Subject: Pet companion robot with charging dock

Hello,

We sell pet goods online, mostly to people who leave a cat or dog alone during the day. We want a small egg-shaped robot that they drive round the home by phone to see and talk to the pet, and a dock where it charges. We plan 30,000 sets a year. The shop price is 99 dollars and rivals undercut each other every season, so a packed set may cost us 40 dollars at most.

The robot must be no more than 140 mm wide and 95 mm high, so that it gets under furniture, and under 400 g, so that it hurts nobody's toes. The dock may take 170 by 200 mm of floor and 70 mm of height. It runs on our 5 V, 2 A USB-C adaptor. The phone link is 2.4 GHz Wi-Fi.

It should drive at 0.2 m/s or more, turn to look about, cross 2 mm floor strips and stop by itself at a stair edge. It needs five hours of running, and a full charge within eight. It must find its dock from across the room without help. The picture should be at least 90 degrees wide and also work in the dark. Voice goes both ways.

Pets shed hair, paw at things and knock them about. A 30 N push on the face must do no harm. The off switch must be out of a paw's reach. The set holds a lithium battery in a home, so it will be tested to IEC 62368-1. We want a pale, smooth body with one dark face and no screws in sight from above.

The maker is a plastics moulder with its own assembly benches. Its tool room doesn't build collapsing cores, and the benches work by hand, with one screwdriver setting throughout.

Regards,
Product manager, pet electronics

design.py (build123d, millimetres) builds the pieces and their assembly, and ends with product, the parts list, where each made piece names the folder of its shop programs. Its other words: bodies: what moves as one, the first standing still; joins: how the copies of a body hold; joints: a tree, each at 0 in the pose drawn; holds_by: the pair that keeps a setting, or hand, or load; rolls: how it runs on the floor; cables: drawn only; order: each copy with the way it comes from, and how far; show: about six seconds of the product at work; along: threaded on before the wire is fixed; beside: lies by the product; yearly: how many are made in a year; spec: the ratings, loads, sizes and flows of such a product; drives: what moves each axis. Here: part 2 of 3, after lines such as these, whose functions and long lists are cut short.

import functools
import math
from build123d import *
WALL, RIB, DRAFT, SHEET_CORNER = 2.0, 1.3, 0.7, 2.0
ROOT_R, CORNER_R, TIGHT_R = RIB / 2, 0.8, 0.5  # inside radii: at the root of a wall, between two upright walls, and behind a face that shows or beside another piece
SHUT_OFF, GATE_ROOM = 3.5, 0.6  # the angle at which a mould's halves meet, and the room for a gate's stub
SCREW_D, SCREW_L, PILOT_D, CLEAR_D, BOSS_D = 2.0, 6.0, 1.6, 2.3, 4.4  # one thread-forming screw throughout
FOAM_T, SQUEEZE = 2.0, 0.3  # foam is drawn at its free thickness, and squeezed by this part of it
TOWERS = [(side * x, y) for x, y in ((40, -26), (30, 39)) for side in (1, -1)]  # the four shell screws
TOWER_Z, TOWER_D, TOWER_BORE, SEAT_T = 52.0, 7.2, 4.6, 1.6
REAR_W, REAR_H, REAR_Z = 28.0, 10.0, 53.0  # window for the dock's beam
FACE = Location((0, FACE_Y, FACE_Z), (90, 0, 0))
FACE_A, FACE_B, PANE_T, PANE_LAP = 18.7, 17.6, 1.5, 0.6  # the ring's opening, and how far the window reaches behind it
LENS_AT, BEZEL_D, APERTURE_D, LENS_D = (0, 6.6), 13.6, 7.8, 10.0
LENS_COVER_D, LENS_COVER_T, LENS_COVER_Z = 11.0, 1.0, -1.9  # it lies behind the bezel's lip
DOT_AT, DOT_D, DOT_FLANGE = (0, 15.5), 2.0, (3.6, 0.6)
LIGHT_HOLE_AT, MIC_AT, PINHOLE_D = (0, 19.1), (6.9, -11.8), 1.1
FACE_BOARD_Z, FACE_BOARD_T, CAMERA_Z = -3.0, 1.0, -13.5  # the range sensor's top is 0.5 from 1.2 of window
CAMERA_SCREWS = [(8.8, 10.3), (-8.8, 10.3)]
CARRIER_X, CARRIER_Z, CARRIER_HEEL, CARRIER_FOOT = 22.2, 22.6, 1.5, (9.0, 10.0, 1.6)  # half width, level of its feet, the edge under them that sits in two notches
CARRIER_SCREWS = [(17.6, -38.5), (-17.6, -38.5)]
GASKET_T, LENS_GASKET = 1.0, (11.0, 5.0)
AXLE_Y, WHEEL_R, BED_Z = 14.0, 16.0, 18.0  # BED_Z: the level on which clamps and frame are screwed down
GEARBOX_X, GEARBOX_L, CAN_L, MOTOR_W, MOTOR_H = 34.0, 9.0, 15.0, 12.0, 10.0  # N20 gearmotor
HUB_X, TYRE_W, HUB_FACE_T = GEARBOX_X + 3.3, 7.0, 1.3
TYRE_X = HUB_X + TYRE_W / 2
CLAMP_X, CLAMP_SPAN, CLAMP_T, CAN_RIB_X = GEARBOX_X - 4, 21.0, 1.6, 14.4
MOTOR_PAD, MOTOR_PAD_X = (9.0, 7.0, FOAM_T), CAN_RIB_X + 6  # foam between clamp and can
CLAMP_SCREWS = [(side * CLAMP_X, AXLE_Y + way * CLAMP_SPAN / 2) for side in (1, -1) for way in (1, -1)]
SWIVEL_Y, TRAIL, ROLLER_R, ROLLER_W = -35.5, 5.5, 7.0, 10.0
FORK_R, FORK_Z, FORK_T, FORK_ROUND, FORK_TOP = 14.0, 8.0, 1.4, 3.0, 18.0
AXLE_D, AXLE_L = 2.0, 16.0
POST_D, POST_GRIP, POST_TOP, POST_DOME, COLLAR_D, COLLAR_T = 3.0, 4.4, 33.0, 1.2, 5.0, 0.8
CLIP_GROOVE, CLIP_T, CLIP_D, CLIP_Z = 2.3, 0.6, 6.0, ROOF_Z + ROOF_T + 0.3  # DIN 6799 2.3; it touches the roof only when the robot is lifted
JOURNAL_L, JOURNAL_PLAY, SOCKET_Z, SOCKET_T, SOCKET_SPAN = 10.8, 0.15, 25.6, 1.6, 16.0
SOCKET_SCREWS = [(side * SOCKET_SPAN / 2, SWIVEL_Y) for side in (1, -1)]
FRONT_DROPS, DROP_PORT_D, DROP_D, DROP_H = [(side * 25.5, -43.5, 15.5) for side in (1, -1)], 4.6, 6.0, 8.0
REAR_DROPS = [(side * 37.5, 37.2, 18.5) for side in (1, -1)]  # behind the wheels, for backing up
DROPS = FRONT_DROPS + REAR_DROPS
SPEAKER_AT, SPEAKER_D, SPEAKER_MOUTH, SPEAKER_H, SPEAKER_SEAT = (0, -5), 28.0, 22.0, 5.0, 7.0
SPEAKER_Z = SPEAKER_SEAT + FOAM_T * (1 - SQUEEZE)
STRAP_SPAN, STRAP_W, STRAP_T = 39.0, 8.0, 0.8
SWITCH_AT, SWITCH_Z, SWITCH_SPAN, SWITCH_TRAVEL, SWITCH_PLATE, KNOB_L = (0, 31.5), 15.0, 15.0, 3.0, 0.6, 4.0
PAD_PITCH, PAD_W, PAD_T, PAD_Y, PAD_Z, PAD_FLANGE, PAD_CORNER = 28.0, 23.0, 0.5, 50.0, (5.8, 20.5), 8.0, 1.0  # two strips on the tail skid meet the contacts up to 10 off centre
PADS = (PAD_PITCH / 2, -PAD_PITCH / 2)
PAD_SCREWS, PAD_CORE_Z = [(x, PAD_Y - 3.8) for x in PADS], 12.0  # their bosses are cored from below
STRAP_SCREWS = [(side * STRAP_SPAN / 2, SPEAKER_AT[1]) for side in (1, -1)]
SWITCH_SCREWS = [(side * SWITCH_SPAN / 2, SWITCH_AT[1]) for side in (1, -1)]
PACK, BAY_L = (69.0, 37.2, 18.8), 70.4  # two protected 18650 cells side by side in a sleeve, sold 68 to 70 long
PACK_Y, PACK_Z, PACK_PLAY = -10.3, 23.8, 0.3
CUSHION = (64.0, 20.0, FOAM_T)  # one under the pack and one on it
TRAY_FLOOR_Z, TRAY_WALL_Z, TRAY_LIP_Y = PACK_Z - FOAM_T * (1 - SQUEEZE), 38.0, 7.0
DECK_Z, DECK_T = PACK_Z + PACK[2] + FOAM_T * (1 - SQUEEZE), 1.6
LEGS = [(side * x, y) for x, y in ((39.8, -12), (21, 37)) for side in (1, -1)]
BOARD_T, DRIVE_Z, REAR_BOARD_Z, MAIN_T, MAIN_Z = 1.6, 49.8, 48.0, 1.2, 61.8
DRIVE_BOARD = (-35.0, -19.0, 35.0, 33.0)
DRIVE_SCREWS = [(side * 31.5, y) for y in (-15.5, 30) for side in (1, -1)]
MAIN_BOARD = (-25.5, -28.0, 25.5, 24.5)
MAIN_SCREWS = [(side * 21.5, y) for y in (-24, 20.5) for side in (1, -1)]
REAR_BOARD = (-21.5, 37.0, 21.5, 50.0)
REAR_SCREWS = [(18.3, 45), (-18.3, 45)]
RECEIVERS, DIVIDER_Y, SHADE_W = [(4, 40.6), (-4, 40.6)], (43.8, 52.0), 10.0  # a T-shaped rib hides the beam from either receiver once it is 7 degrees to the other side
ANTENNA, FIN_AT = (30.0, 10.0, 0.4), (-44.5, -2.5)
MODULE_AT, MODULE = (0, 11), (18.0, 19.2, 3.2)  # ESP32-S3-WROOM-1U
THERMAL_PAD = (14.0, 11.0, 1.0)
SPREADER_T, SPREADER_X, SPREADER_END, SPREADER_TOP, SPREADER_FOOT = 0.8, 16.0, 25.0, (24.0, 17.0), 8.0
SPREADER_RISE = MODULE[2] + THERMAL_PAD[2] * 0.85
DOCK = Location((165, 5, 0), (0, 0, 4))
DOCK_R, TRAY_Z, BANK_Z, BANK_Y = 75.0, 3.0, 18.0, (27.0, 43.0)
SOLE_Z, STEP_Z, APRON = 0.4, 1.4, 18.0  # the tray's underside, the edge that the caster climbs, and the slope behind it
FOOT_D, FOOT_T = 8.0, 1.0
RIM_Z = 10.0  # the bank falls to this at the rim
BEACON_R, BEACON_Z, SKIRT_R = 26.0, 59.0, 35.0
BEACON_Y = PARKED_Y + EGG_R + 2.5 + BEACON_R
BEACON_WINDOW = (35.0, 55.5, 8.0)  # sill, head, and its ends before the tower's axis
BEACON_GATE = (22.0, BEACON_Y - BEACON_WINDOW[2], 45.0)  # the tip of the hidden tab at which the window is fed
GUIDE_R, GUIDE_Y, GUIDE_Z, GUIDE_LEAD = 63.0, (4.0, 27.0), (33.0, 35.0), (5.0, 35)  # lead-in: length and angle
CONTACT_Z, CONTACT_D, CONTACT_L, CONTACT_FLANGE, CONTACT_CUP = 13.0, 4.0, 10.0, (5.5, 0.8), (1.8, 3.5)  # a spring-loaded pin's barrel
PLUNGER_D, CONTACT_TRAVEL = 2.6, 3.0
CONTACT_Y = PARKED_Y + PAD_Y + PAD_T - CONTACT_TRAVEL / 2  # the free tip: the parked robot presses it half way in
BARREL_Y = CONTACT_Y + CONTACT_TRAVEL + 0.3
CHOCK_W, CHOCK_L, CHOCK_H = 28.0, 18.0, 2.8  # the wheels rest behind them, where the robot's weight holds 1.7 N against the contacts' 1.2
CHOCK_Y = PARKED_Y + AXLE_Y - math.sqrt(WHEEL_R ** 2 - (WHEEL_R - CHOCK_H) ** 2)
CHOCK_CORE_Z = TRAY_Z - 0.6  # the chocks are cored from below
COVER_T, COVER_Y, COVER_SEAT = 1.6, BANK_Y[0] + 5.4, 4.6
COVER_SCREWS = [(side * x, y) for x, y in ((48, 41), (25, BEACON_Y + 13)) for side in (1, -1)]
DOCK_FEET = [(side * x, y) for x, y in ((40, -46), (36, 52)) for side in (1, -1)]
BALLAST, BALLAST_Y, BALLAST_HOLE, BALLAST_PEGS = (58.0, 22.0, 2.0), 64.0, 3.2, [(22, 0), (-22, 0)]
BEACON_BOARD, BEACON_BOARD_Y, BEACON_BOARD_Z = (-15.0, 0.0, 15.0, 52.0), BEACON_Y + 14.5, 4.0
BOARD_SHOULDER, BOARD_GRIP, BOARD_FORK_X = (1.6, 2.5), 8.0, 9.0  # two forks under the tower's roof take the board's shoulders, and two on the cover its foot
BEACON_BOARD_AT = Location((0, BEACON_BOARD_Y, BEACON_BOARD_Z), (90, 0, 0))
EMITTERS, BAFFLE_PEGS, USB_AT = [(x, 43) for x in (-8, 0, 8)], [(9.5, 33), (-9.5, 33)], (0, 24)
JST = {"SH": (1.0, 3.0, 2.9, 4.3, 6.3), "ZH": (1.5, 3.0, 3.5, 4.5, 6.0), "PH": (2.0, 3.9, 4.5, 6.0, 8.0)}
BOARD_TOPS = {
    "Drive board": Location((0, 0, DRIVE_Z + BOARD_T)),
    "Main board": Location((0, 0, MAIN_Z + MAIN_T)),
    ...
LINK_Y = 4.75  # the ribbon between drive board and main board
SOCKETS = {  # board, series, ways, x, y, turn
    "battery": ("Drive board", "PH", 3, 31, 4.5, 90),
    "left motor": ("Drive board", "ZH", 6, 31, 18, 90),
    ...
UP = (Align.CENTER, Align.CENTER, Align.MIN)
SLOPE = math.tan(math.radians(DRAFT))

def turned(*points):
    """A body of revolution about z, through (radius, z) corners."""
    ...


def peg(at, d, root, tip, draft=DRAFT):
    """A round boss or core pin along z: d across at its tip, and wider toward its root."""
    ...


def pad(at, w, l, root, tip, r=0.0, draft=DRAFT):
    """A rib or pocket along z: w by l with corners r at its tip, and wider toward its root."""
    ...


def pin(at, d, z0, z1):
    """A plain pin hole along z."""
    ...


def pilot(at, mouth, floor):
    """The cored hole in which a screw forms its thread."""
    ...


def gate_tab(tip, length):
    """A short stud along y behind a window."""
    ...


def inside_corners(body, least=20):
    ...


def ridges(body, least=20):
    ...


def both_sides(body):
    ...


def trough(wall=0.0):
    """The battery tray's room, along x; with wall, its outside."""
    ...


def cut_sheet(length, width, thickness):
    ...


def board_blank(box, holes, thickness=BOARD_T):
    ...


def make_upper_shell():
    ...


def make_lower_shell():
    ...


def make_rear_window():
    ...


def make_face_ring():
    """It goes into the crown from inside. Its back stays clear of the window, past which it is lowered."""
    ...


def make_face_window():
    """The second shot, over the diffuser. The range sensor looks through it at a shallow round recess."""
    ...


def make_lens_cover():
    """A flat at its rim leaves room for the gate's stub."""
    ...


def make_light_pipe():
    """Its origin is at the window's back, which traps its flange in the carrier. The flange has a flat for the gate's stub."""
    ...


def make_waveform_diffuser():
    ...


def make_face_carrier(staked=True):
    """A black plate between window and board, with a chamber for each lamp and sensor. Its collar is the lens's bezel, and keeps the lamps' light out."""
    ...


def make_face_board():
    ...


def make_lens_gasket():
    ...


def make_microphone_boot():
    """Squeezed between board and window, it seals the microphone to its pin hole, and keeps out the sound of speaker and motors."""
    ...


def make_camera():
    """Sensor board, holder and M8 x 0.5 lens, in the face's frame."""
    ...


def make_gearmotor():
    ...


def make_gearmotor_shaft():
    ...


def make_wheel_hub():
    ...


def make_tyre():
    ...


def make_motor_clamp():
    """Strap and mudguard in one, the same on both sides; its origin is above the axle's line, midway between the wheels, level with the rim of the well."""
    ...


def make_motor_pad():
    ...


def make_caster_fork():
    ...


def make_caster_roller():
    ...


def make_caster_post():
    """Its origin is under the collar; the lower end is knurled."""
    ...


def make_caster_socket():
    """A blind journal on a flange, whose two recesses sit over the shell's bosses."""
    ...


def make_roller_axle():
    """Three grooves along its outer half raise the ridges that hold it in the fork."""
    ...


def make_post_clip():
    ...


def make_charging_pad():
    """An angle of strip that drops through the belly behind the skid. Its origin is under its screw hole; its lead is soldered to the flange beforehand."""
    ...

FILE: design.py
def make_drop_sensor():
    with BuildPart() as sensor:
        add(turned((0, -1.2), (DROP_PORT_D / 2 - 0.2, -1.2), (DROP_PORT_D / 2 - 0.2, 0), (DROP_D / 2 - 0.3, 0), (DROP_D / 2, 0.3), (DROP_D / 2, DROP_H), (0, DROP_H)))
    return sensor.part


def make_speaker():
    r = SPEAKER_D / 2
    with BuildPart() as speaker:
        add(turned((0, 0.6), (4, 1.2), (r - 3, 0.4), (r - 3, 0), (r, 0), (r, 1.8), (r - 1.5, 1.8), (7, 2.8), (7, SPEAKER_H), (0, SPEAKER_H)))
    return speaker.part


def make_speaker_gasket():
    with BuildPart() as gasket:
        Cylinder(SPEAKER_D / 2, FOAM_T, align=UP)
        Hole(SPEAKER_MOUTH / 2)
    return gasket.part


def make_speaker_strap():
    with BuildPart() as strap:
        with BuildSketch():
            RectangleRounded(STRAP_SPAN + STRAP_W, STRAP_W, SHEET_CORNER)
            with GridLocations(STRAP_SPAN, 0, 2, 1):
                Circle(CLEAR_D / 2, mode=Mode.SUBTRACT)
        extrude(amount=STRAP_T)
    return strap.part


def make_power_switch():
    with BuildPart() as switch:
        with BuildSketch():
            RectangleRounded(SWITCH_SPAN + 4.6, 5.8, 1)
            with GridLocations(SWITCH_SPAN, 0, 2, 1):
                Circle(CLEAR_D / 2, mode=Mode.SUBTRACT)
        extrude(amount=SWITCH_PLATE)
        Box(10.4, 5.8, 5.5, align=UP)
        with Locations((0, 0, 5.5)), GridLocations(3, 0, 3, 1):
            Box(0.5, 1.6, 2.5, align=UP)
        Box(SWITCH_TRAVEL + 3, 3.1, 2, align=UP, mode=Mode.SUBTRACT)
        with Locations((0, 0, 1)):
            Box(SWITCH_TRAVEL + 5, 4.1, 2.6, align=UP, mode=Mode.SUBTRACT)
    return switch.part


def make_switch_slider():
    with BuildPart() as slider:
        with Locations((0, 0, 1.05)):
            Box(5, 4, 2.5, align=UP)
        with Locations((0, 0, -KNOB_L)):
            Box(3, 3, KNOB_L + 1.5, align=UP)
    return slider.part


# ================================================================ Battery, frame and boards

def make_battery():
    with BuildPart() as pack:
        with BuildSketch(Plane.YZ):
            SlotOverall(PACK[1], PACK[2])
        extrude(amount=PACK[0] / 2, both=True)
        fillet(pack.faces().filter_by(Axis.X).edges(), 1)
    return pack.part


def make_battery_cushion():
    return cut_sheet(*CUSHION)


def tray_outline():
    """The battery tray's ends and rear edge, which lean so that its mould shuts on a slope."""
    return pad((0, TRAY_LIP_Y - 25.5), BAY_L - 2.6, 50, TRAY_FLOOR_Z - 2, TRAY_WALL_Z, 0, SHUT_OFF)


def make_battery_tray():
    """A trough under both cells and up before them; behind, it covers the motor clamps' screws."""
    with BuildPart() as tray:
        add(trough(RIB))
        add(trough(), mode=Mode.SUBTRACT)
        add(tray_outline(), mode=Mode.INTERSECT)
    return tray.part


def make_inner_frame():
    top, x, tail = DECK_Z + DECK_T, DRIVE_BOARD[2], DIVIDER_Y[1] + 1
    half = [(x - 4, -29.5), (x + 3, -20.5), (LEGS[0][0] + 5.5, -17), (LEGS[0][0] + 5.5, -7), (x + 3, -3.5), (x, 2), (x, 33.2), (25.8, 33.2), (25.8, 42), (21, 48.5), (8, tail)]
    fence, behind = PACK_Z + 6, PACK_Y + PACK[1] / 2 + PACK_PLAY + 0.2
    with BuildPart() as walls:
        add([peg(at, TOWER_D, DECK_Z, BED_Z - 1.5) for at in LEGS])
        add(both_sides(pad((BAY_L / 2 + 0.85, LEGS[0][1]), RIB, 14, DECK_Z, fence)))  # these hold the battery at its ends, and the next ones behind
        add([pad((0, behind + 0.55), 2 * x - 2, 1.1, DECK_Z, fence), *[pad((u, behind + 0.3 + long / 2), 1.2, long, DECK_Z, fence) for u, long in ((-27, 5), (0, 6.5), (27, 5))]])
        add([pad((0, sum(DIVIDER_Y) / 2 - 0.2), RIB, DIVIDER_Y[1] - DIVIDER_Y[0] - 0.4, top, REAR_Z + 4), pad((0, DIVIDER_Y[1] - RIB / 2), SHADE_W, RIB, top, REAR_Z + 4)])
        add(pad(FIN_AT, RIB, ANTENNA[0] + 1, top, top + ANTENNA[1] + 2))  # carries the antenna, away from cells and boards
        add([peg(at, BOSS_D, top, z) for spots, z in ((DRIVE_SCREWS, DRIVE_Z), (REAR_SCREWS, REAR_BOARD_Z), (MAIN_SCREWS, MAIN_Z)) for at in spots])
    with BuildPart() as frame:
        with BuildSketch(Plane.XY.offset(DECK_Z)) as deck:
            Polygon(*half, *[(-u, v) for u, v in reversed(half)], align=None)
            fillet(deck.vertices(), 2)
            with Locations((FIN_AT[0] + 5, FIN_AT[1])):
                RectangleRounded(13.6, ANTENNA[0] + 4, 1)
            with Locations((0, 27)):  # airway under the drive board, and the way up for the belly's leads
                RectangleRounded(24, 20, 2, mode=Mode.SUBTRACT)
        extrude(amount=DECK_T)
        add(walls.part)
        fillet(inside_corners(frame.part).filter_by(lambda edge: abs((edge % 0.5).Z) > 0.9), CORNER_R)
        fillet(inside_corners(frame.part).filter_by_position(Axis.Z, DECK_Z - 0.1, top + 0.1), ROOT_R)
        add([peg(at, TOWER_BORE, top, BED_Z + SEAT_T) for at in LEGS] + [peg(at, BOSS_D + 0.8, BED_Z - 2, BED_Z) for at in LEGS], mode=Mode.SUBTRACT)
        add([pin(at, CLEAR_D, BED_Z, BED_Z + 2) for at in LEGS], mode=Mode.SUBTRACT)
        add([pilot(at, DRIVE_Z, DECK_Z + 0.9) for at in DRIVE_SCREWS], mode=Mode.SUBTRACT)  # blind: no point faces the cells
        add([pilot(at, REAR_BOARD_Z, DECK_Z) for at in REAR_SCREWS] + [pilot(at, MAIN_Z, MAIN_Z - SCREW_L) for at in MAIN_SCREWS], mode=Mode.SUBTRACT)
        add([peg(at, CLEAR_D, DECK_Z, MAIN_Z - SCREW_L) for at in MAIN_SCREWS], mode=Mode.SUBTRACT)
    return frame.part


def make_drive_board():
    with BuildPart() as board:
        add(board_blank(DRIVE_BOARD, DRIVE_SCREWS))
        add([pin(at, BOSS_D + 1.2, 0, BOARD_T) for at in MAIN_SCREWS[2:]], mode=Mode.SUBTRACT)
    return board.part


def make_main_board():
    return board_blank(MAIN_BOARD, MAIN_SCREWS, MAIN_T)


def make_rear_board():
    with BuildPart() as board:
        add(board_blank(REAR_BOARD, REAR_SCREWS))
        with BuildSketch(), Locations((0, DIVIDER_Y[0] + 4.2)):
            SlotOverall(10, 2, rotation=90)
        extrude(amount=BOARD_T, mode=Mode.SUBTRACT)
    return board.part


def make_radio_module():
    with BuildPart() as module:
        Box(MODULE[0], MODULE[1], 0.8, align=UP)
        with Locations((0, 1.8)):
            Box(MODULE[0] - 2.2, MODULE[1] - 5.4, MODULE[2], align=UP)
        add(pin((-6, -7.2), 2, 0, 2.2))  # U.FL socket
    return module.part


def make_thermal_pad():
    return cut_sheet(*THERMAL_PAD)


def make_heat_spreader():
    """A hat of sheet over the radio module; its origin is on the board, between the two rear screws."""
    t, span = SPREADER_T, MAIN_SCREWS[2][0]
    with BuildPart() as spreader:
        with BuildSketch(Plane.XZ):
            with BuildLine():
                half = [(SPREADER_END, t / 2), (SPREADER_X, t / 2), (SPREADER_X, SPREADER_RISE + t / 2)]
                FilletPolyline(*half, *[(-u, v) for u, v in reversed(half)], radius=1.5 * t)
            trace(line_width=t)
        extrude(amount=SPREADER_FOOT / 2, both=True)
        fillet(spreader.edges().filter_by(Axis.Z).filter_by(lambda edge: abs(edge.center().X) > span), SHEET_CORNER)
        with BuildSketch(Plane.XY.offset(SPREADER_RISE)) as plate, Locations((0, (SPREADER_FOOT - SPREADER_TOP[1]) / 2)):
            Rectangle(*SPREADER_TOP)
            fillet(plate.vertices().group_by(Axis.Y)[0], SHEET_CORNER)
        extrude(amount=t)
        add([pin((side * span, 0), CLEAR_D, 0, t) for side in (1, -1)], mode=Mode.SUBTRACT)
    return spreader.part


def make_antenna():
    return cut_sheet(*ANTENNA)


def make_socket(series, ways):
    pitch, ends, depth, height, _ = JST[series]
    with BuildPart() as socket:
        Box(pitch * (ways - 1) + ends, depth, height, align=UP)
        with Locations((0, 0, 1)):
            add(make_plug(series, ways, 0.04), mode=Mode.SUBTRACT)
    return socket.part


def make_plug(series, ways, grip=0.0):
    pitch, ends, depth, height, mated = JST[series]
    with BuildPart() as plug:
        Box(pitch * (ways - 1) + ends - 1 - grip, depth - 1, mated - 1, align=UP)
        with Locations((0, depth / 2 - 0.5)):  # key
            Box(1, 1, mated - 1, align=UP)
        with Locations((0, 0, height - 1)):
            Box(pitch * (ways - 1) + ends, depth, mated - height, align=UP)
    return plug.part


def make_screw():
    with BuildPart() as screw:
        add(turned((0, -SCREW_L), (0.2, -SCREW_L), (SCREW_D / 2, 1.6 - SCREW_L), (SCREW_D / 2, 0), (1.9, 0), (1.9, 0.95), (1.3, 1.65), (0, 1.65)))
        with Locations((0, 0, 1.65)):
            for turn in (0, 90):
                Box(2, 0.5, 1.7, rotation=(0, 0, turn), mode=Mode.SUBTRACT)
    return screw.part


# ================================================================ Dock

@functools.cache
def beacon_tower(inset=0.0):
    """The tower with its flared foot and rounded top."""
    r, top, skirt = BEACON_R - inset, BEACON_Z - inset, SKIRT_R - inset
    with BuildPart() as tower:
        with BuildSketch(Plane.XZ):
            with BuildLine():
                foot, waist, shoulder = (skirt, RIM_Z + 4 - inset), (r + 0.6, BANK_Z + 8 - inset / 2), (r, BEACON_Z - 3.2)
                Polyline((0, top), (0, -inset), (skirt + 0.4, -inset), foot)
                Spline(foot, waist, tangents=[(-1, 0.5), (-0.02, 1)])
                Line(waist, shoulder)
                Spline(shoulder, (BEACON_R - 4, top), tangents=[(-0.02, 1), (-1, 0)])
                Line((BEACON_R - 4, top), (0, top))
            make_face()
        revolve(axis=Axis.Z)
    return tower.part.rotate(Axis.Z, 60).moved(Location((0, BEACON_Y)))


def dock_rim(inset):
    return peg((0, 0), 2 * (DOCK_R - 3 - inset), -5, BEACON_Z - 15, 3)


def dock_guides(inset):
    """The two guides, before the rim trims them."""
    low = -inset
    with BuildPart() as guides:
        with BuildSketch(Plane.YZ):
            with BuildLine():
                front, back = GUIDE_Y[0] + inset, GUIDE_Y[1] - inset
                nose, heel, toe = (front + 1, GUIDE_Z[0] - inset), (back + 0.4, RIM_Z + 9), (back + 7, RIM_Z - inset)
                Polyline(toe, (toe[0], low), (front, low), (front + 0.9, nose[1] - 1))
                Polyline((front + 0.9, nose[1] - 1), (front + 2, nose[1]), (back - 1.5, GUIDE_Z[1] - inset), (back, GUIDE_Z[1] - inset - 1.5), heel)
                Spline(heel, toe, tangents=[(0.03, -1), (1, -0.25)])
            make_face()
        extrude(amount=DOCK_R + 2, both=True)
        with BuildSketch(Plane.XZ):
            with BuildLine():
                r = GUIDE_R + inset
                knee, sole = (r - 0.6, TRAY_Z + 8), (r - 5 + 2 * inset, TRAY_Z - 0.3 - inset)
                Polyline(knee, (r + 0.2, BEACON_Z), (0, BEACON_Z), (0, -5), (sole[0], -5), sole)
                Spline(sole, knee, tangents=[(1, 0.25 + inset), (0.02, 1)])
            make_face()
        revolve(axis=Axis.Z, mode=Mode.SUBTRACT)
        start = GUIDE_Y[0] + GUIDE_LEAD[0]
        lead_in = pad((-5, 0), 10 + 2 * inset, 30, BEACON_Z, -6).moved(Location((math.sqrt((GUIDE_R - 0.6) ** 2 - start ** 2), start), GUIDE_LEAD[1]))
        add(both_sides(lead_in), mode=Mode.SUBTRACT)
    return guides.part


def dock_bank(inset):
    """The domed bank behind the tray, before the rim trims it."""
    low, bank = -inset, BANK_Z - inset
    with BuildPart() as dome:
        with BuildSketch(Plane.XZ):
            with BuildLine():
                crest, edge = (0, bank + 0.6), (DOCK_R + 10, RIM_Z - 3 - inset)
                TangentArc(crest, edge, tangent=(1, 0))
                Polyline(edge, (edge[0], -5), (0, -5), crest)
            make_face()
        revolve(axis=Axis.Z)
    with BuildPart() as body:
        with BuildSketch(Plane.YZ):
            with BuildLine():
                start, end = (BANK_Y[0] + inset * 2.5, TRAY_Z - 0.2), (BANK_Y[1] + inset / 2, bank)
                Spline(start, end, tangents=[(1, 0.25 + inset * 0.4), (1, 0)])
                Polyline(end, (DOCK_R + 2, bank), (DOCK_R + 2, low), (start[0] - 0.1, low), start)
            make_face()
        extrude(amount=DOCK_R + 2, both=True)
        add(dome.part.rotate(Axis.Z, -90).moved(Location((0, BANK_Y[1]))), mode=Mode.INTERSECT)
    return body.part


@functools.cache
def dock_form(inset=0.0):
    """Bank, guides and tower of the dock as one solid, moved in from the skin by inset."""
    with BuildPart() as body:
        add(dock_bank(inset))
        add(dock_guides(inset))
        add(dock_rim(inset), mode=Mode.INTERSECT)
        add(beacon_tower(inset))
    return body.part


def dock_room():
    """The room under bank, guides and tower; its corners are rounded with half the wall."""
    rooms = []
    for form, least in ((dock_bank(WALL) & dock_rim(WALL), 60), *[(guide, 20) for guide in (dock_guides(WALL) & dock_rim(WALL)).solids()], (beacon_tower(WALL), 20)):
        with BuildPart() as room:
            add(form)
            fillet(ridges(room.part, least).filter_by_position(Axis.Z, -1, BEACON_Z), WALL / 2)
        rooms.append(room.part)
    return rooms


def beacon_seat(play=0.0):
    sill, head, ends = BEACON_WINDOW
    return pad((0, (sill + head) / 2), 2 * BEACON_R + 4, head - sill + 2 * play - 1, BEACON_R + 2, ends - play, 0, 1.5).moved(Location((0, BEACON_Y), (90, 0, 0)))


def tray_pockets(grow=0.0):
    """Under the tray: the seats of the front feet, and the chocks' cores."""
    seats = [peg(at, FOOT_D + 0.6 + 2 * grow, 0, FOOT_T + grow) for at in DOCK_FEET if at[1] < 0]
    return seats + both_sides(pad((TYRE_X, CHOCK_Y - 4), CHOCK_W - 7 + 2 * grow, 9 + 2 * grow, 0, CHOCK_CORE_Z + grow, 1))


def board_fork():
    """The left one of the two notched ribs that hold the dock's board upright until the cover is on."""
    middle, floor = BEACON_BOARD_Y - BOARD_T / 2, BEACON_BOARD_Z + BEACON_BOARD[3] - BOARD_SHOULDER[1] + 0.2
    with BuildPart() as fork:
        add(pad((BEACON_BOARD[2] - BOARD_SHOULDER[0] + 0.8, middle + 2), 1.1, 14, BEACON_Z, floor - BOARD_GRIP, 0, 0.5))
        add(pad((0, middle), 2 * BEACON_R, BOARD_T + 0.1, floor - BOARD_GRIP - 1, floor, 0, 0.5), mode=Mode.SUBTRACT)
    return fork.part


def make_dock_body():
    roof, shoulder = BANK_Z - WALL / 2, BARREL_Y + CONTACT_L
    with BuildPart() as inside:
        add([pad((x, shoulder - 5), CONTACT_D + 3.4, 9.8, roof + 4, CONTACT_Z - CONTACT_D / 2 - 1.6) for x in PADS])
        add([peg(at, BOSS_D, roof + 7, COVER_SEAT) for at in COVER_SCREWS])
        add(both_sides(board_fork()))
        add(dock_form(WALL / 2), mode=Mode.INTERSECT)
    with BuildPart() as chock:
        with BuildSketch(Plane.YZ.offset(TYRE_X)), Locations((CHOCK_Y, TRAY_Z)):
            Polygon((-CHOCK_L, -1), (CHOCK_H + 1, -1), (0, CHOCK_H), (-CHOCK_L, 0), align=None)
        extrude(amount=CHOCK_W, both=True)
        add(pad((TYRE_X, CHOCK_Y), CHOCK_W - 4, 2 * CHOCK_L, TRAY_Z - 1, TRAY_Z + CHOCK_H + 0.1, 0, 35), mode=Mode.INTERSECT)
    with BuildPart() as body:
        add(dock_form())
        add(turned((0, SOLE_Z), (DOCK_R, SOLE_Z), (DOCK_R - 0.1, STEP_Z), (DOCK_R - APRON, TRAY_Z), (0, TRAY_Z)))
        split(bisect_by=Plane.XY.offset(SOLE_Z), keep=Keep.TOP)
        add(both_sides(chock.part))
        add(tray_pockets(), mode=Mode.SUBTRACT)
        fillet(body.edges().filter_by_position(Axis.Z, CHOCK_CORE_Z - 0.01, CHOCK_CORE_Z + 0.01).filter_by_position(Axis.Y, CHOCK_Y - CHOCK_L / 2, CHOCK_Y + 1), CORNER_R)
        for room in dock_room():
            add(room, mode=Mode.SUBTRACT)
        add(inside.part)
        roots = inside_corners(body.part).filter_by(lambda edge: edge in body.edges(Select.NEW) and edge.length > 2)
        fillet(roots - roots.filter_by(lambda edge: abs((edge @ 0.5).Y - shoulder) < 0.5), TIGHT_R)  # the contacts' flanges need their seats flat
        add([pilot(at, COVER_SEAT, COVER_SEAT + deep) for at, deep in zip(COVER_SCREWS, (7, 7, 9.5, 9.5))], mode=Mode.SUBTRACT)
        add([pin((x, CONTACT_Z), CONTACT_D - 0.04, -shoulder - 1, -BANK_Y[0]).rotate(Axis.X, 90) for x in PADS], mode=Mode.SUBTRACT)
        add([beacon_seat(), usb_opening()], mode=Mode.SUBTRACT)
    return body.part


def usb_opening(play=0.0):
    """Room for a USB-C plug's moulding, 12.35 x 6.5."""
    return pad(USB_AT, 13 + 2 * play, 7 + 2 * play, -20, -7, 2.5 + play, 1.5).moved(BEACON_BOARD_AT)


def make_beacon_window():
    with BuildPart() as window:
        add(beacon_seat(-0.03))
        add(beacon_tower(WALL), mode=Mode.SUBTRACT)
        add(gate_tab(BEACON_GATE, -5))
        add(beacon_tower(), mode=Mode.INTERSECT)
    return window.part


def make_dock_cover():
    top, play = FOOT_T + COVER_T, WALL + 0.3
    stop, board = BARREL_Y + CONTACT_L + CONTACT_FLANGE[1] + 0.4, BEACON_BOARD_Y - BOARD_T / 2
    with BuildPart() as buttress:  # stands behind a contact's flange, under its cup, with a lead-in
        with BuildSketch(Plane.YZ), Locations((stop, 0)):
            crest = CONTACT_Z - CONTACT_CUP[0] / 2 - 0.3
            Polygon((-0.12, top), (6, top), (2, crest), (0.7, crest), (0, crest - 0.7), align=None)
        extrude(amount=RIB, both=True)
        add(pad((0, stop), RIB + 0.2, 20, top, CONTACT_Z), mode=Mode.INTERSECT)
    with BuildPart() as cover:
        with BuildSketch(Plane.XY.offset(FOOT_T)):
            Circle(DOCK_R - 1 - play)
            with Locations((0, BEACON_Y)):
                Circle(SKIRT_R + 0.3 - play)
            with Locations((0, COVER_Y)):
                Rectangle(2 * DOCK_R, 2 * DOCK_R, align=(Align.CENTER, Align.MAX), mode=Mode.SUBTRACT)
        extrude(amount=COVER_T)
        add([peg(at, TOWER_D, top, COVER_SEAT) for at in COVER_SCREWS])
        add([peg((x, BALLAST_Y + y), BALLAST_HOLE - 0.3, top, top + BALLAST[2] + 1) for x, y in BALLAST_PEGS])
        add([buttress.part.moved(Location((x, 0))) for x in PADS] + both_sides(pad((BOARD_FORK_X, board), RIB, BOARD_T + 4.4, top, BEACON_BOARD_Z + 3)))
        add(pad((0, board), 2 * BEACON_BOARD[2], BOARD_T + 0.1, BEACON_BOARD_Z + 4, BEACON_BOARD_Z, 0, 15), mode=Mode.SUBTRACT)
        add([peg(at, TOWER_BORE, 0, COVER_SEAT - SEAT_T) for at in COVER_SCREWS] + [pin(at, CLEAR_D, 0, COVER_SEAT) for at in COVER_SCREWS], mode=Mode.SUBTRACT)
    return cover.part


def make_ballast_plate():
    with BuildPart() as plate:
        with BuildSketch():
            RectangleRounded(BALLAST[0], BALLAST[1], SHEET_CORNER)
            with Locations(*BALLAST_PEGS):
                Circle(BALLAST_HOLE / 2, mode=Mode.SUBTRACT)
        extrude(amount=BALLAST[2])
    return plate.part


def make_dock_board():
    _, _, edge, top = BEACON_BOARD
    with BuildPart() as board:
        add(board_blank(BEACON_BOARD, BAFFLE_PEGS))
        with BuildSketch(), Locations((edge, top), (-edge, top)):
            RectangleRounded(2 * BOARD_SHOULDER[0], 2 * BOARD_SHOULDER[1], 0.5)
        extrude(amount=BOARD_T, mode=Mode.SUBTRACT)
    return board.part


def make_beam_baffle():
    """Three lanes that mark left, centre and right; it stands on the board's top, in the board's frame."""
    x, y = EMITTERS[2]
    with BuildPart() as baffle:
        add(pad((0, y - 3.5), 3 * x + 2, 19, 0, 1.6, 2))
        add([pad((side * x / 2, y), 1.1, 10, 1.6, 24) for side in (1, -1)] + [pad((0, y + way * 5), x + 1.1, 1.1, 1.6, 24) for way in (1, -1)])
        add([pin(at, 2.1, -BOARD_T - 0.6, 0) for at in BAFFLE_PEGS])
        add([pad(at, 4.8, 5.4, 2, 0, 0.8) for at in EMITTERS], mode=Mode.SUBTRACT)
    return baffle.part


def make_dock_contact():
    """The spring-loaded pin's plunger, along z from its tip."""
    with BuildPart() as plunger:
        Cylinder(PLUNGER_D / 2, CONTACT_TRAVEL + 4, align=UP)
        fillet(plunger.edges().group_by(Axis.Z)[0].filter_by(GeomType.CIRCLE), 1)
    return plunger.part


def make_contact_barrel():
    """The pin's knurled barrel with flange and solder cup, along z from its mouth; its spring is inside."""
    r, flange, cup, back = CONTACT_D / 2, CONTACT_FLANGE[0] / 2, CONTACT_CUP[0] / 2, CONTACT_L + CONTACT_FLANGE[1]
    with BuildPart() as barrel:
        add(turned((0, 0), (r - 0.3, 0), (r, 0.3), (r, CONTACT_L), (flange, CONTACT_L), (flange, back), (cup, back), (cup, back + CONTACT_CUP[1]), (0, back + CONTACT_CUP[1])))
        add(pin((0, 0), PLUNGER_D + 0.06, 0, CONTACT_TRAVEL + 3.7), mode=Mode.SUBTRACT)
    return barrel.part


def make_dock_foot():
    with BuildPart() as foot:
        add(turned((0, 0), (FOOT_D / 2, 0), (FOOT_D / 2 - 0.65, -FOOT_T), (0, -FOOT_T)))
    return foot.part


# ================================================================ Where the pieces stand

SIDES = [Location((0, AXLE_Y, 0), (0, 0, turn)) for turn in (0, 180)]
SWIVEL = Location((0, SWIVEL_Y, 0))
OUTWARD, DOWNWARD, REARWARD = Location(Plane.YZ), Location((0, 0, 0), (180, 0, 0)), Location((0, 0, 0), (-90, 0, 0))
MAIN_TOP = MAIN_Z + MAIN_T
FIN = Location((FIN_AT[0] - RIB / 2 - (ANTENNA[1] / 2 + 1) * SLOPE, FIN_AT[1], DECK_Z + DECK_T + ANTENNA[1] / 2 + 1), (0, DRAFT, 0)) * Location(Plane.YZ.reverse())
SCREWS = {  # by what they hold
    "strap": [Location((*at, SPEAKER_Z + SPEAKER_H + STRAP_T)) for at in STRAP_SCREWS],
    "switch": [Location((*at, SWITCH_Z + SWITCH_PLATE)) for at in SWITCH_SCREWS],
    "pads": [Location((*at, PAD_Z[1] + PAD_T)) for at in PAD_SCREWS],
    "caster": [Location((*at, SOCKET_Z + SOCKET_T)) for at in SOCKET_SCREWS],
    "clamps": [Location((*at, BED_Z + CLAMP_T)) for at in CLAMP_SCREWS],
    "frame": [Location((*at, BED_Z + SEAT_T)) for at in LEGS],
    "lower boards": [Location((*at, z + BOARD_T)) for spots, z in ((DRIVE_SCREWS, DRIVE_Z), (REAR_SCREWS, REAR_BOARD_Z)) for at in spots],
    "main board": [Location((*at, MAIN_TOP + SPREADER_T * (at[1] > 0))) for at in MAIN_SCREWS],
    "carrier": [Location((*at, CARRIER_Z + CARRIER_FOOT[2] - 0.05)) for at in CARRIER_SCREWS],
    "camera": [FACE * Location((*at, CAMERA_Z - 1)) * DOWNWARD for at in CAMERA_SCREWS],
    "shells": [Location((*at, TOWER_Z - SEAT_T)) * DOWNWARD for at in TOWERS],
    "dock cover": [DOCK * Location((*at, COVER_SEAT - SEAT_T)) * DOWNWARD for at in COVER_SCREWS],
}
PLUG_KINDS = sorted({row[1:3] for row in SOCKETS.values()})


def socket_place(name):
    board, _, _, x, y, turn = SOCKETS[name]
    return BOARD_TOPS[board] * Location((x, y), turn) * (Location((0, 0, 0), (0, 180, 0)) if board == "Face board" else Location())


def sockets_of(kind):
    return [name for name, row in SOCKETS.items() if row[1:3] == kind]


def sockets(*kind):
    return [socket_place(name) * make_socket(*kind) for name in sockets_of(kind)]


def plugs(*kind):
    return [socket_place(name) * Location((0, 0, 1)) * make_plug(*kind) for name in sockets_of(kind)]


if __name__ == "__main__":
    screw, motor, shaft, hub, tyre, clamp = make_screw(), make_gearmotor(), make_gearmotor_shaft(), make_wheel_hub(), make_tyre(), make_motor_clamp()
    assembly = Compound(children=[
        Location() * make_lower_shell(),  # Lower shell-1
        Location() * make_upper_shell(),  # Upper shell-1
        Location() * make_rear_window(),  # Rear window-1
        FIN * make_antenna(),  # Antenna-1
        FACE * make_face_ring(),  # Face ring-1
        FACE * make_face_window(),  # Face window-1
        FACE * Location((*LENS_AT, LENS_COVER_Z)) * make_lens_cover(),  # Lens cover-1

        FACE * Location((*DOT_AT, -PANE_T)) * make_light_pipe(),  # Status light pipe-1
        FACE * make_waveform_diffuser(),  # Waveform diffuser-1
        FACE * make_face_carrier(),  # Face carrier-1
        BOARD_TOPS["Face board"] * make_face_board(),  # Face board-1
        FACE * Location((*LENS_AT, LENS_COVER_Z - GASKET_T)) * make_lens_gasket(),  # Lens gasket-1
        FACE * Location((*MIC_AT, FACE_BOARD_Z)) * make_microphone_boot(),  # Microphone boot-1
        FACE * make_camera(),  # Camera module-1
        *[side * Location((GEARBOX_X, 0, WHEEL_R)) * OUTWARD * motor for side in SIDES],  # Gearmotor
        *[side * Location((GEARBOX_X, 0, WHEEL_R)) * OUTWARD * shaft for side in SIDES],  # Gearmotor shaft
        *[side * Location((HUB_X, 0, WHEEL_R)) * OUTWARD * hub for side in SIDES],  # Wheel hub
        *[side * Location((HUB_X, 0, WHEEL_R)) * OUTWARD * tyre for side in SIDES],  # Tyre
        *[side * Location((0, 0, BED_Z)) * clamp for side in SIDES],  # Motor clamp
        *[side * Location((MOTOR_PAD_X, 0, WHEEL_R + MOTOR_H / 2)) * make_motor_pad() for side in SIDES],  # Motor pad
        SWIVEL * make_caster_fork(),  # Caster fork-1
        SWIVEL * Location((0, TRAIL, ROLLER_R)) * OUTWARD * make_caster_roller(),  # Caster roller-1
        SWIVEL * Location((-AXLE_L / 2, TRAIL, ROLLER_R)) * OUTWARD * make_roller_axle(),  # Roller axle-1
        SWIVEL * Location((0, 0, FORK_TOP)) * make_caster_post(),  # Caster post-1
        SWIVEL * Location((0, 0, CLIP_Z), (0, 0, 90)) * make_post_clip(),  # Post clip-1
        SWIVEL * make_caster_socket(),  # Caster socket-1
        *[Location((*at, PAD_Z[1])) * make_charging_pad() for at in PAD_SCREWS],  # Charging pad
        *[Location(at) * make_drop_sensor() for at in DROPS],  # Drop sensor
        Location((*SPEAKER_AT, SPEAKER_SEAT)) * make_speaker_gasket(),  # Speaker gasket-1
        Location((*SPEAKER_AT, SPEAKER_Z)) * make_speaker(),  # Speaker-1
        Location((*SPEAKER_AT, SPEAKER_Z + SPEAKER_H)) * make_speaker_strap(),  # Speaker strap-1
        Location((*SWITCH_AT, SWITCH_Z)) * make_power_switch(),  # Power switch-1
        Location((SWITCH_AT[0] - SWITCH_TRAVEL / 2, SWITCH_AT[1], SWITCH_Z)) * make_switch_slider(),  # Switch slider-1
        Location((0, PACK_Y, PACK_Z + PACK[2] / 2)) * make_battery(),  # Battery pack-1
        *[Location((0, PACK_Y, z)) * make_battery_cushion() for z in (PACK_Z + PACK[2], TRAY_FLOOR_Z)],  # Battery cushion
        Location() * make_battery_tray(),  # Battery tray-1
        Location() * make_inner_frame(),  # Inner frame-1
        Location((0, 0, DRIVE_Z)) * make_drive_board(),  # Drive board-1
        Location((0, 0, REAR_BOARD_Z)) * make_rear_board(),  # Rear board-1
        Location((0, 0, MAIN_Z)) * make_main_board(),  # Main board-1
        Location((*MODULE_AT, MAIN_TOP)) * make_radio_module(),  # Processor module-1
        Location((MODULE_AT[0], MODULE_AT[1] + 2.5, MAIN_TOP + MODULE[2])) * make_thermal_pad(),  # Thermal pad-1
        Location((0, MAIN_SCREWS[2][1], MAIN_TOP)) * make_heat_spreader(),  # Heat spreader-1
        DOCK * make_dock_body(),  # Dock body-1
        DOCK * make_beacon_window(),  # Beacon window-1
        DOCK * make_dock_cover(),  # Dock cover-1
        DOCK * Location((0, BALLAST_Y, FOOT_T + COVER_T)) * make_ballast_plate(),  # Dock ballast-1
        DOCK * BEACON_BOARD_AT * make_dock_board(),  # Dock board-1
        BOARD_TOPS["Dock board"] * make_beam_baffle(),  # Beam baffle-1
        *[DOCK * Location((x, CONTACT_Y, CONTACT_Z)) * REARWARD * make_dock_contact() for x in PADS],  # Dock contact
        *[DOCK * Location((x, BARREL_Y, CONTACT_Z)) * REARWARD * make_contact_barrel() for x in PADS],  # Contact barrel
        *[DOCK * Location((*at, FOOT_T)) * make_dock_foot() for at in DOCK_FEET],  # Dock foot
        *sockets("PH", 2),  # Socket PH2
        *sockets("PH", 3),  # Socket PH3
        *sockets("SH", 10),  # Socket SH10
        *sockets("ZH", 2),  # Socket ZH2
        *sockets("ZH", 3),  # Socket ZH3
        *sockets("ZH", 4),  # Socket ZH4
        *sockets("ZH", 6),  # Socket ZH6
        *sockets("ZH", 7),  # Socket ZH7
        *plugs("PH", 2),  # Plug PH2
        *plugs("PH", 3),  # Plug PH3
        *plugs("SH", 10),  # Plug SH10
        *plugs("ZH", 2),  # Plug ZH2
        *plugs("ZH", 3),  # Plug ZH3
        *plugs("ZH", 4),  # Plug ZH4
        *plugs("ZH", 6),  # Plug ZH6
        *plugs("ZH", 7),  # Plug ZH7
        *[place * screw for places in SCREWS.values() for place in places],  # Screw
    ])


# ================================================================ The product

def made(name, material, finish, **more):
    return {name: {"folder": name.lower().replace(" ", "_"), "material": material, "finish": finish, **more}}


def bought(name, what, finish, material, grams):
    return {name: {"bought": what, "finish": finish, "material": material, "grams": grams}}


def two(name):
    return [f"{name}-1", f"{name}-2"]


def screws(key):
    every = [name for name, places in SCREWS.items() for _ in places]
    return [f"Screw-{k + 1}" for k, name in enumerate(every) if name == key]


def connector(half, name):
    kind = SOCKETS[name][1:3]
    return f"{half} {kind[0]}{kind[1]}-{sockets_of(kind).index(name) + 1}"


def connectors(half, board):
    return [connector(half, name) for name, row in SOCKETS.items() if row[0] == board]


def spot(frame, *point):
    return tuple((frame * Location(point)).position)


def heading(frame, *way):
    return list(Vector(spot(frame, *way)) - frame.position)


def put(copies, way=None, travel=30):
    return {"put": [copies] if isinstance(copies, str) else copies, **({"from": list(way), "travel": travel} if way else {})}


def at_plug(name, off=0.0):
    """Where a lead leaves a plug, so many pitches off its middle, and which way."""
    pitch, *_, mated = JST[SOCKETS[name][1]]
    return spot(socket_place(name), off * pitch, 0, mated), heading(socket_place(name), 0, 0, 1)


def ribbon(d, start, across, *way, plug, order=1):
    """One core for each way of a plug. start: the terminal of core k; across: the step from core to core at the free points."""
    ways = SOCKETS[plug][2]
    cores = [k - (ways - 1) / 2 for k in range(ways)]
    return [lead(d, RIBBON if k > cores[0] else RED_WIRE, start(k), *[Vector(p) + Vector(across) * k for p in way], at_plug(plug, order * k)) for k in cores]


def lead(d, finish, start, *way, on="body"):
    """A cable from one terminal (point, the way it leaves) through free points to another."""
    points = [Vector(p) for p in (start[0], *way[:-1], way[-1][0])]
    between = [((b - a).normalized() * (c - b).length + (c - b).normalized() * (b - a).length).normalized() for a, b, c in zip(points, points[1:], points[2:])]
    ways = [Vector(start[1]).normalized(), *between, -Vector(way[-1][1]).normalized()]
    return {"d": d, "finish": finish, "through": [["body" if k else on, list(p), list(t)] for k, (p, t) in enumerate(zip(points, ways))]}


CREAM, BLACK = "#efe5d4 plastic", "#1b1b1e plastic"
ABOVE, BELOW, AHEAD, BEHIND = (0, 0, 1), (0, 0, -1), (0, -1, 0), (0, 1, 0)
DOCK_AHEAD, DOCK_BEHIND = heading(DOCK, 0, -1, 0), heading(DOCK, 0, 1, 0)
GEARMOTOR = "N20 gear motor 6 V, 30:1, 300 rpm at 0.02 N m, with Hall encoder and suppression capacitor"
SLIDE_SWITCH = "slide switch SS12F15, 4 mm knob, 0.5 A 50 V"
SPRING_PIN = "spring-loaded charging pin (pogo pin) 3 A, gold plated, knurled barrel with solder cup, stroke 3 mm, 0.4 N preload, 0.6 N at 1.5 mm"
RED_WIRE, BLACK_WIRE, WHITE_WIRE, RIBBON = "red rubber", "black rubber", "white rubber", "light grey rubber"
WIRE, POWER_WIRE, RISER_Y = 0.8, 1.1, (DRIVE_BOARD[3] + REAR_BOARD[1]) / 2  # AWG 28 and 24; the belly's leads rise between the two lower boards
PAIR = ((0.5, RED_WIRE), (-0.5, BLACK_WIRE))
DROP_SENSORS = [f"Drop sensor-{k + 1}" for k in range(len(DROPS))]
ENCODER = (GEARBOX_X - GEARBOX_L - CAN_L - 2.9, AXLE_Y, WHEEL_R + 9.85)

product = {
    "name": "Egg-shaped pet companion robot with charging dock",
    "yearly": 30000,
    "pieces": {
        **made("Upper shell", "ABS V0", CREAM),  # shells, frame and tray are the lithium pack's fire enclosure
        **made("Lower shell", "ABS V0", CREAM),
        **made("Rear window", "PC", "#221a1e plastic"),
        **made("Face ring", "ABS", "#e2c28c paint"),
        **made("Face window", "PC", "#26262a plastic"),  # black, but clear to infrared
        **made("Lens cover", "PC", "clear"),
        **made("Status light pipe", "PC", "white plastic"),
        **made("Waveform diffuser", "PC", "white plastic"),
        **made("Face carrier", "ABS", "#121215 plastic", set=True),
        **made("Lens gasket", "foam", "black foam"),
        **made("Microphone boot", "silicone", "black rubber"),
        **made("Wheel hub", "acetal (POM)", CREAM),
        **made("Tyre", "TPE", "#211f1e rubber"),
        **made("Motor clamp", "ABS", "dark grey plastic"),
        **made("Motor pad", "foam", "black foam"),
        **made("Caster fork", "acetal (POM)", CREAM),
        **made("Caster roller", "PA6", BLACK),
        **made("Caster socket", "acetal (POM)", "white plastic"),
        **made("Caster post", "cold-heading steel C10C", "nickel steel"),
        **made("Charging pad", "brass C260", "gold"),
        **made("Speaker gasket", "foam", "black foam"),
        **made("Speaker strap", "galvanised steel DX51D", "zinc steel"),
        **made("Battery cushion", "foam", "black foam"),
        **made("Battery tray", "ABS V0", "dark grey plastic"),
        **made("Inner frame", "ABS V0", "dark grey plastic"),
        **made("Thermal pad", "silicone", "#8fa7c4 rubber"),
        **made("Heat spreader", "aluminium 5052-H32", "aluminium"),
        **{name: piece for board in BOARD_TOPS for name, piece in made(board, "FR4", "green").items()},
        **made("Dock body", "ABS", CREAM),
        **made("Dock cover", "ABS", CREAM),
        **made("Beacon window", "PC", "#0e0d10 plastic"),
        **made("Beam baffle", "ABS", BLACK),
        **made("Dock ballast", "galvanised steel DX51D", "zinc steel"),
        **bought("Dock contact", SPRING_PIN, "gold", "brass", 0.3),
        **bought("Contact barrel", SPRING_PIN, "gold", "brass", 0.9),
        **bought("Gearmotor", GEARMOTOR, "steel", "steel", 17),
        **bought("Gearmotor shaft", GEARMOTOR, "steel", "steel", 1),
        **bought("Battery pack", "lithium-ion battery pack 3.7 V 5 Ah, two 18650 cells in parallel, with protection circuit and thermistor", "#2f6fc0 plastic", "PVC", 98),
        **bought("Camera module", "camera module OV5640, 110 degree M8 lens with a day-and-night filter (visible and 850 nm), 24-way flat cable", "#0c0c0e plastic", "PC", 4),
        **bought("Processor module", "Wi-Fi processor module ESP32-S3-WROOM-1U-N16R8", "nickel steel", "steel", 2.5),
        **bought("Antenna", "self-adhesive flexible antenna 2.4 GHz with U.FL lead", BLACK, "PET", 0.5),
        **bought("Speaker", "speaker 28 mm, 8 ohm 1 W", "dark grey plastic", "steel", 6),
        **bought("Drop sensor", "reflective infrared sensor 3.3 V, 6 mm barrel, with lead", "#5a5560 plastic", "PC", 0.6),
        **bought("Power switch", SLIDE_SWITCH, "steel", "steel", 1),
        **bought("Switch slider", SLIDE_SWITCH, BLACK, "PA6", 0.2),
        **{name: piece for series, ways in PLUG_KINDS for half, finish in (("Socket", "#e4dcc4 plastic"), ("Plug", "white plastic"))
           for name, piece in bought(f"{half} {series}{ways}", f"JST {series} {half.lower()}, {ways}-way, keyed", finish, "PA6", 0.15).items()},
        **bought("Roller axle", "grooved pin ISO 8745, 2 x 16", "steel", "steel", 0.4),
        "Post clip": {"bought": "DIN6799 2.3"},
        "Dock foot": {"bought": "FOOT 8x1"},
        "Screw": {"bought": "TAPPING 2x6"},
    },
    "bodies": {
        "body": [],
        "left wheel": ["Gearmotor shaft-1", "Wheel hub-1", "Tyre-1"],
        "right wheel": ["Gearmotor shaft-2", "Wheel hub-2", "Tyre-2"],
        "caster": ["Caster fork-1", "Caster post-1", "Post clip-1", "Roller axle-1"],
        "roller": ["Caster roller-1"],
        "slider": ["Switch slider-1"],
        "plus contact": ["Dock contact-1"],
        "minus contact": ["Dock contact-2"],
    },
    "joins": [
        ["Face ring-1", "Upper shell-1", "glue"],  # its flange holds it in, and the window behind stops it
        ["Face window-1", "Waveform diffuser-1", "overmould"],
        ["Face window-1", "Face carrier-1", "glue"],
        ["Face carrier-1", "Face board-1", "stake"],
        ["Rear window-1", "Upper shell-1", "glue"],
        ["Antenna-1", "Inner frame-1", "glue"],  # antenna, motor pads, thermal pad, cushions and feet stick by their own backs
        *[[hub, shaft, "press"] for hub, shaft in zip(two("Wheel hub"), two("Gearmotor shaft"))],
        *[[tyre, hub, "press"] for tyre, hub in zip(two("Tyre"), two("Wheel hub"))],  # stretched over the bead into its groove, and keyed there
        ["Caster post-1", "Caster fork-1", "press"],  # knurled
        ["Roller axle-1", "Caster fork-1", "press"],
        *[[name, "Lower shell-1", "glue"] for name in DROP_SENSORS],
        *[[foam, motor, "glue"] for foam, motor in zip(two("Motor pad"), two("Gearmotor"))],
        ["Battery cushion-1", "Battery pack-1", "glue"],
        ["Battery cushion-2", "Battery tray-1", "glue"],
        ["Processor module-1", "Main board-1", "solder"],
        ["Thermal pad-1", "Processor module-1", "glue"],
        ["Beam baffle-1", "Dock board-1", "glue"],
        *[[connector("Socket", name), f"{row[0]}-1", "solder"] for name, row in SOCKETS.items()],
        *[[connector("Plug", name), connector("Socket", name), "press"] for name in SOCKETS],  # held by their friction locks, and pulled by hand
        ["Beacon window-1", "Dock body-1", "glue"],
        *[[name, "Dock body-1", "press"] for name in two("Contact barrel")],  # knurled
        ["Dock ballast-1", "Dock cover-1", "glue"],
        *[[f"Dock foot-{k + 1}", "Dock body-1" if y < 0 else "Dock cover-1", "glue"] for k, (_, y) in enumerate(DOCK_FEET)],
    ],
    "joints": [
        {"name": "left wheel", "type": "hinge", "on": "body", "moves": "left wheel", "at": [TYRE_X, AXLE_Y, WHEEL_R], "axis": [1, 0, 0]},
        {"name": "right wheel", "type": "hinge", "on": "body", "moves": "right wheel", "at": [-TYRE_X, AXLE_Y, WHEEL_R], "axis": [1, 0, 0]},
        {"name": "caster swivel", "type": "hinge", "on": "body", "moves": "caster", "at": [0, SWIVEL_Y, POST_TOP - JOURNAL_L / 2], "axis": [0, 0, 1]},
        {"name": "caster roller", "type": "hinge", "on": "caster", "moves": "roller", "at": [0, SWIVEL_Y + TRAIL, ROLLER_R], "axis": [1, 0, 0]},
        {"name": "power switch", "type": "slide", "on": "body", "moves": "slider", "at": [*SWITCH_AT, SWITCH_Z], "axis": [1, 0, 0], "range": [0, SWITCH_TRAVEL],
         "holds_by": ["Switch slider-1", "Power switch-1"]},
        *[{"name": name, "type": "slide", "on": "body", "moves": name, "at": spot(DOCK, x, BARREL_Y, CONTACT_Z), "axis": DOCK_BEHIND, "range": [0, CONTACT_TRAVEL]}
          for name, x in zip(("plus contact", "minus contact"), PADS)],
    ],
    "drives": [{"joint": f"{side} wheel", "by": [f"Gearmotor-{k}", f"Gearmotor shaft-{k}"], "rated": 0.02, "peak": 0.025, "speed": 1800} for k, side in ((1, "left"), (2, "right"))],
    "rolls": {"along": [0, -1, 0], "wheels": [["left wheel", "Tyre-1"], ["right wheel", "Tyre-2"], ["caster roller", "Caster roller-1"]]},
    "beside": ["Dock body-1", "Beacon window-1", "Dock cover-1", "Dock ballast-1", "Dock board-1", "Beam baffle-1", *two("Dock contact"), *two("Contact barrel"),
               *[f"Dock foot-{k + 1}" for k in range(len(DOCK_FEET))], connector("Socket", "contacts"), connector("Plug", "contacts"), *screws("dock cover")],
    # Rails
    #   5 V 1.5 A from USB-C on the dock board, through its 2 A fuse and switch, the contacts, the pads and the "charge" leads: 0.8 A to the charger, the rest through a diode to the robot
    #   3.7 V 0.8 A on average and 2.6 A in peaks from the pack by the "battery" leads (the white one is its thermistor), through a 2 A fuse, the MOSFET that parts it from the load on the dock,
    #     and the MOSFET that the "switch" leads turn on: 0.18 ohm in all, so the processor keeps its 3.0 V down to 3.55 V at the cells, where the robot goes home
    #   6 V 0.65 A from the drive board's boost converter, for the H-bridge; 3.3 V 0.6 A from its regulator, for controller, encoders and sensors (0.08 A)
    #   3.3 V 3 A from the main board's step-down converter, for the ESP32 (0.5 A), the face board (0.22 A), the flash (0.1 A) and the camera's regulators (2.8 V and 1.5 V, 0.14 A)
    # Loads
    #   each gearmotor: half of the DRV8833, limited to 0.32 A, which gives 0.025 N m (the tyre slips at about 0.02); its encoder: two inputs of the STM32; both by its 6-way "motor" ribbon
    #   each drop sensor: an analogue input of the STM32, by its 3-way "drop" ribbon; the beam receivers and the pairing button: two inputs, by the "rear" ribbon
    #   main board: 3.7 V and serial line by the 7-way "link" ribbon; camera: the ESP32's parallel port, by its flat cable; antenna: by its coaxial lead
    #   range sensor, light sensor, microphone and lamps: the ESP32, by the "face" ribbon; speaker: the MAX98357A, by the "speaker" leads
    "cables": [
        *[lead(POWER_WIRE, finish, ((PACK[0] / 2, 2 * off - 1, 34), (1, 0, 0)), (42.5, 2 * off + 1, 41), (43, 4 + 2 * off, 58.5), (37, 4.5 + 2 * off, 65.2), at_plug("battery", off))
          for off, finish in ((-1, RED_WIRE), (0, BLACK_WIRE), (1, WHITE_WIRE))],
        *[core for side, name in ((1, "left"), (-1, "right")) for core in ribbon(
            WIRE, lambda k: ((side * ENCODER[0], AXLE_Y + 1.5 * k, ENCODER[2]), ABOVE), (0, 1, 0),
            (side * 14, 17.5, 36), (side * 33, 18.5, 39.5), (side * 39.5, 18.5, 46), (side * 40, 18, 57.4), (side * 35.5, 18, 61.9), plug=f"{name} motor", order=side)],
        *[core for (x, y, z), side, name in zip(FRONT_DROPS, (1, -1), ("left", "right")) for core in ribbon(
            WIRE, lambda k: ((x + 1.3 * k, y, z + DROP_H), ABOVE), (1, 0, 0), (side * 28, -39.5, 38), (side * 30.5, -29, 54), (side * 31, -14, 63.5), plug=f"{name} drop")],
        *[core for (x, y, z), side, name in zip(REAR_DROPS, (1, -1), ("left", "right")) for core in ribbon(
            WIRE, lambda k: ((x, y + 1.3 * k, z + DROP_H), ABOVE), (0, 0.9, 0), (side * 39, 33, 42), (side * 38, 29.5, 56), (side * 30.5, 29, 63), plug=f"{name} rear drop", order=-side)],
        lead(POWER_WIRE, RED_WIRE, ((PADS[0] - 6, PAD_SCREWS[0][1], PAD_Z[1] + PAD_T), (0, -0.6, 1)), (8.5, 37, 33), (8.5, RISER_Y, 44), (8.5, RISER_Y, 58.5), (11.6, 32.6, 64.5), at_plug("charge", -0.5)),
        lead(POWER_WIRE, BLACK_WIRE, ((PADS[1] + 6, PAD_SCREWS[1][1], PAD_Z[1] + PAD_T), (0, -0.6, 1)), (1, 37.5, 33), (6.5, RISER_Y, 44), (6.5, RISER_Y, 58.5), (9.6, 32.2, 64.5), at_plug("charge", 0.5)),
        *[lead(WIRE, finish, ((-1.5 - 3 * off, SWITCH_AT[1], SWITCH_Z + 8), ABOVE), (-2.5 - 1.5 * off, RISER_Y, 42), (-2.5 - 1.5 * off, RISER_Y + 0.5, 57.5), (-2.5 - 1.5 * off, 32.8, 60.5), at_plug("switch", off))
          for off, finish in PAIR],
        *[lead(WIRE, finish, ((7 + 3 * off, SPEAKER_AT[1] - 8 + 2 * off, SPEAKER_Z + 2.1), ABOVE), (13 + 2 * off, -17 + off, 16), (20 + 2 * off, -26, 19), (20 + 2 * off, -31.8, 27), (22 + 2 * off, -32.6, 42),
               (25 + 2 * off, -31.5, 61), (23.5 + 2 * off, -21, 72.5), at_plug("speaker", off)) for off, finish in PAIR],
        *ribbon(WIRE, lambda k: at_plug("link down", k), (0, -1.2, 0), (-31, LINK_Y, 68.4), (-26.2, LINK_Y, 73.4), plug="link up"),
        *ribbon(WIRE, lambda k: at_plug("rear down", -k), (1.5, 0, 0), (SOCKETS["rear up"][3], RISER_Y, 61.8), plug="rear up"),
        *ribbon(0.5, lambda k: at_plug("face down", k), (-0.7, 0, 0), (-16.5, -31.8, 54), (-18, -31, 64), (-20, -25, 70.5), (-21, -17, 73.5), plug="face up", order=-1),
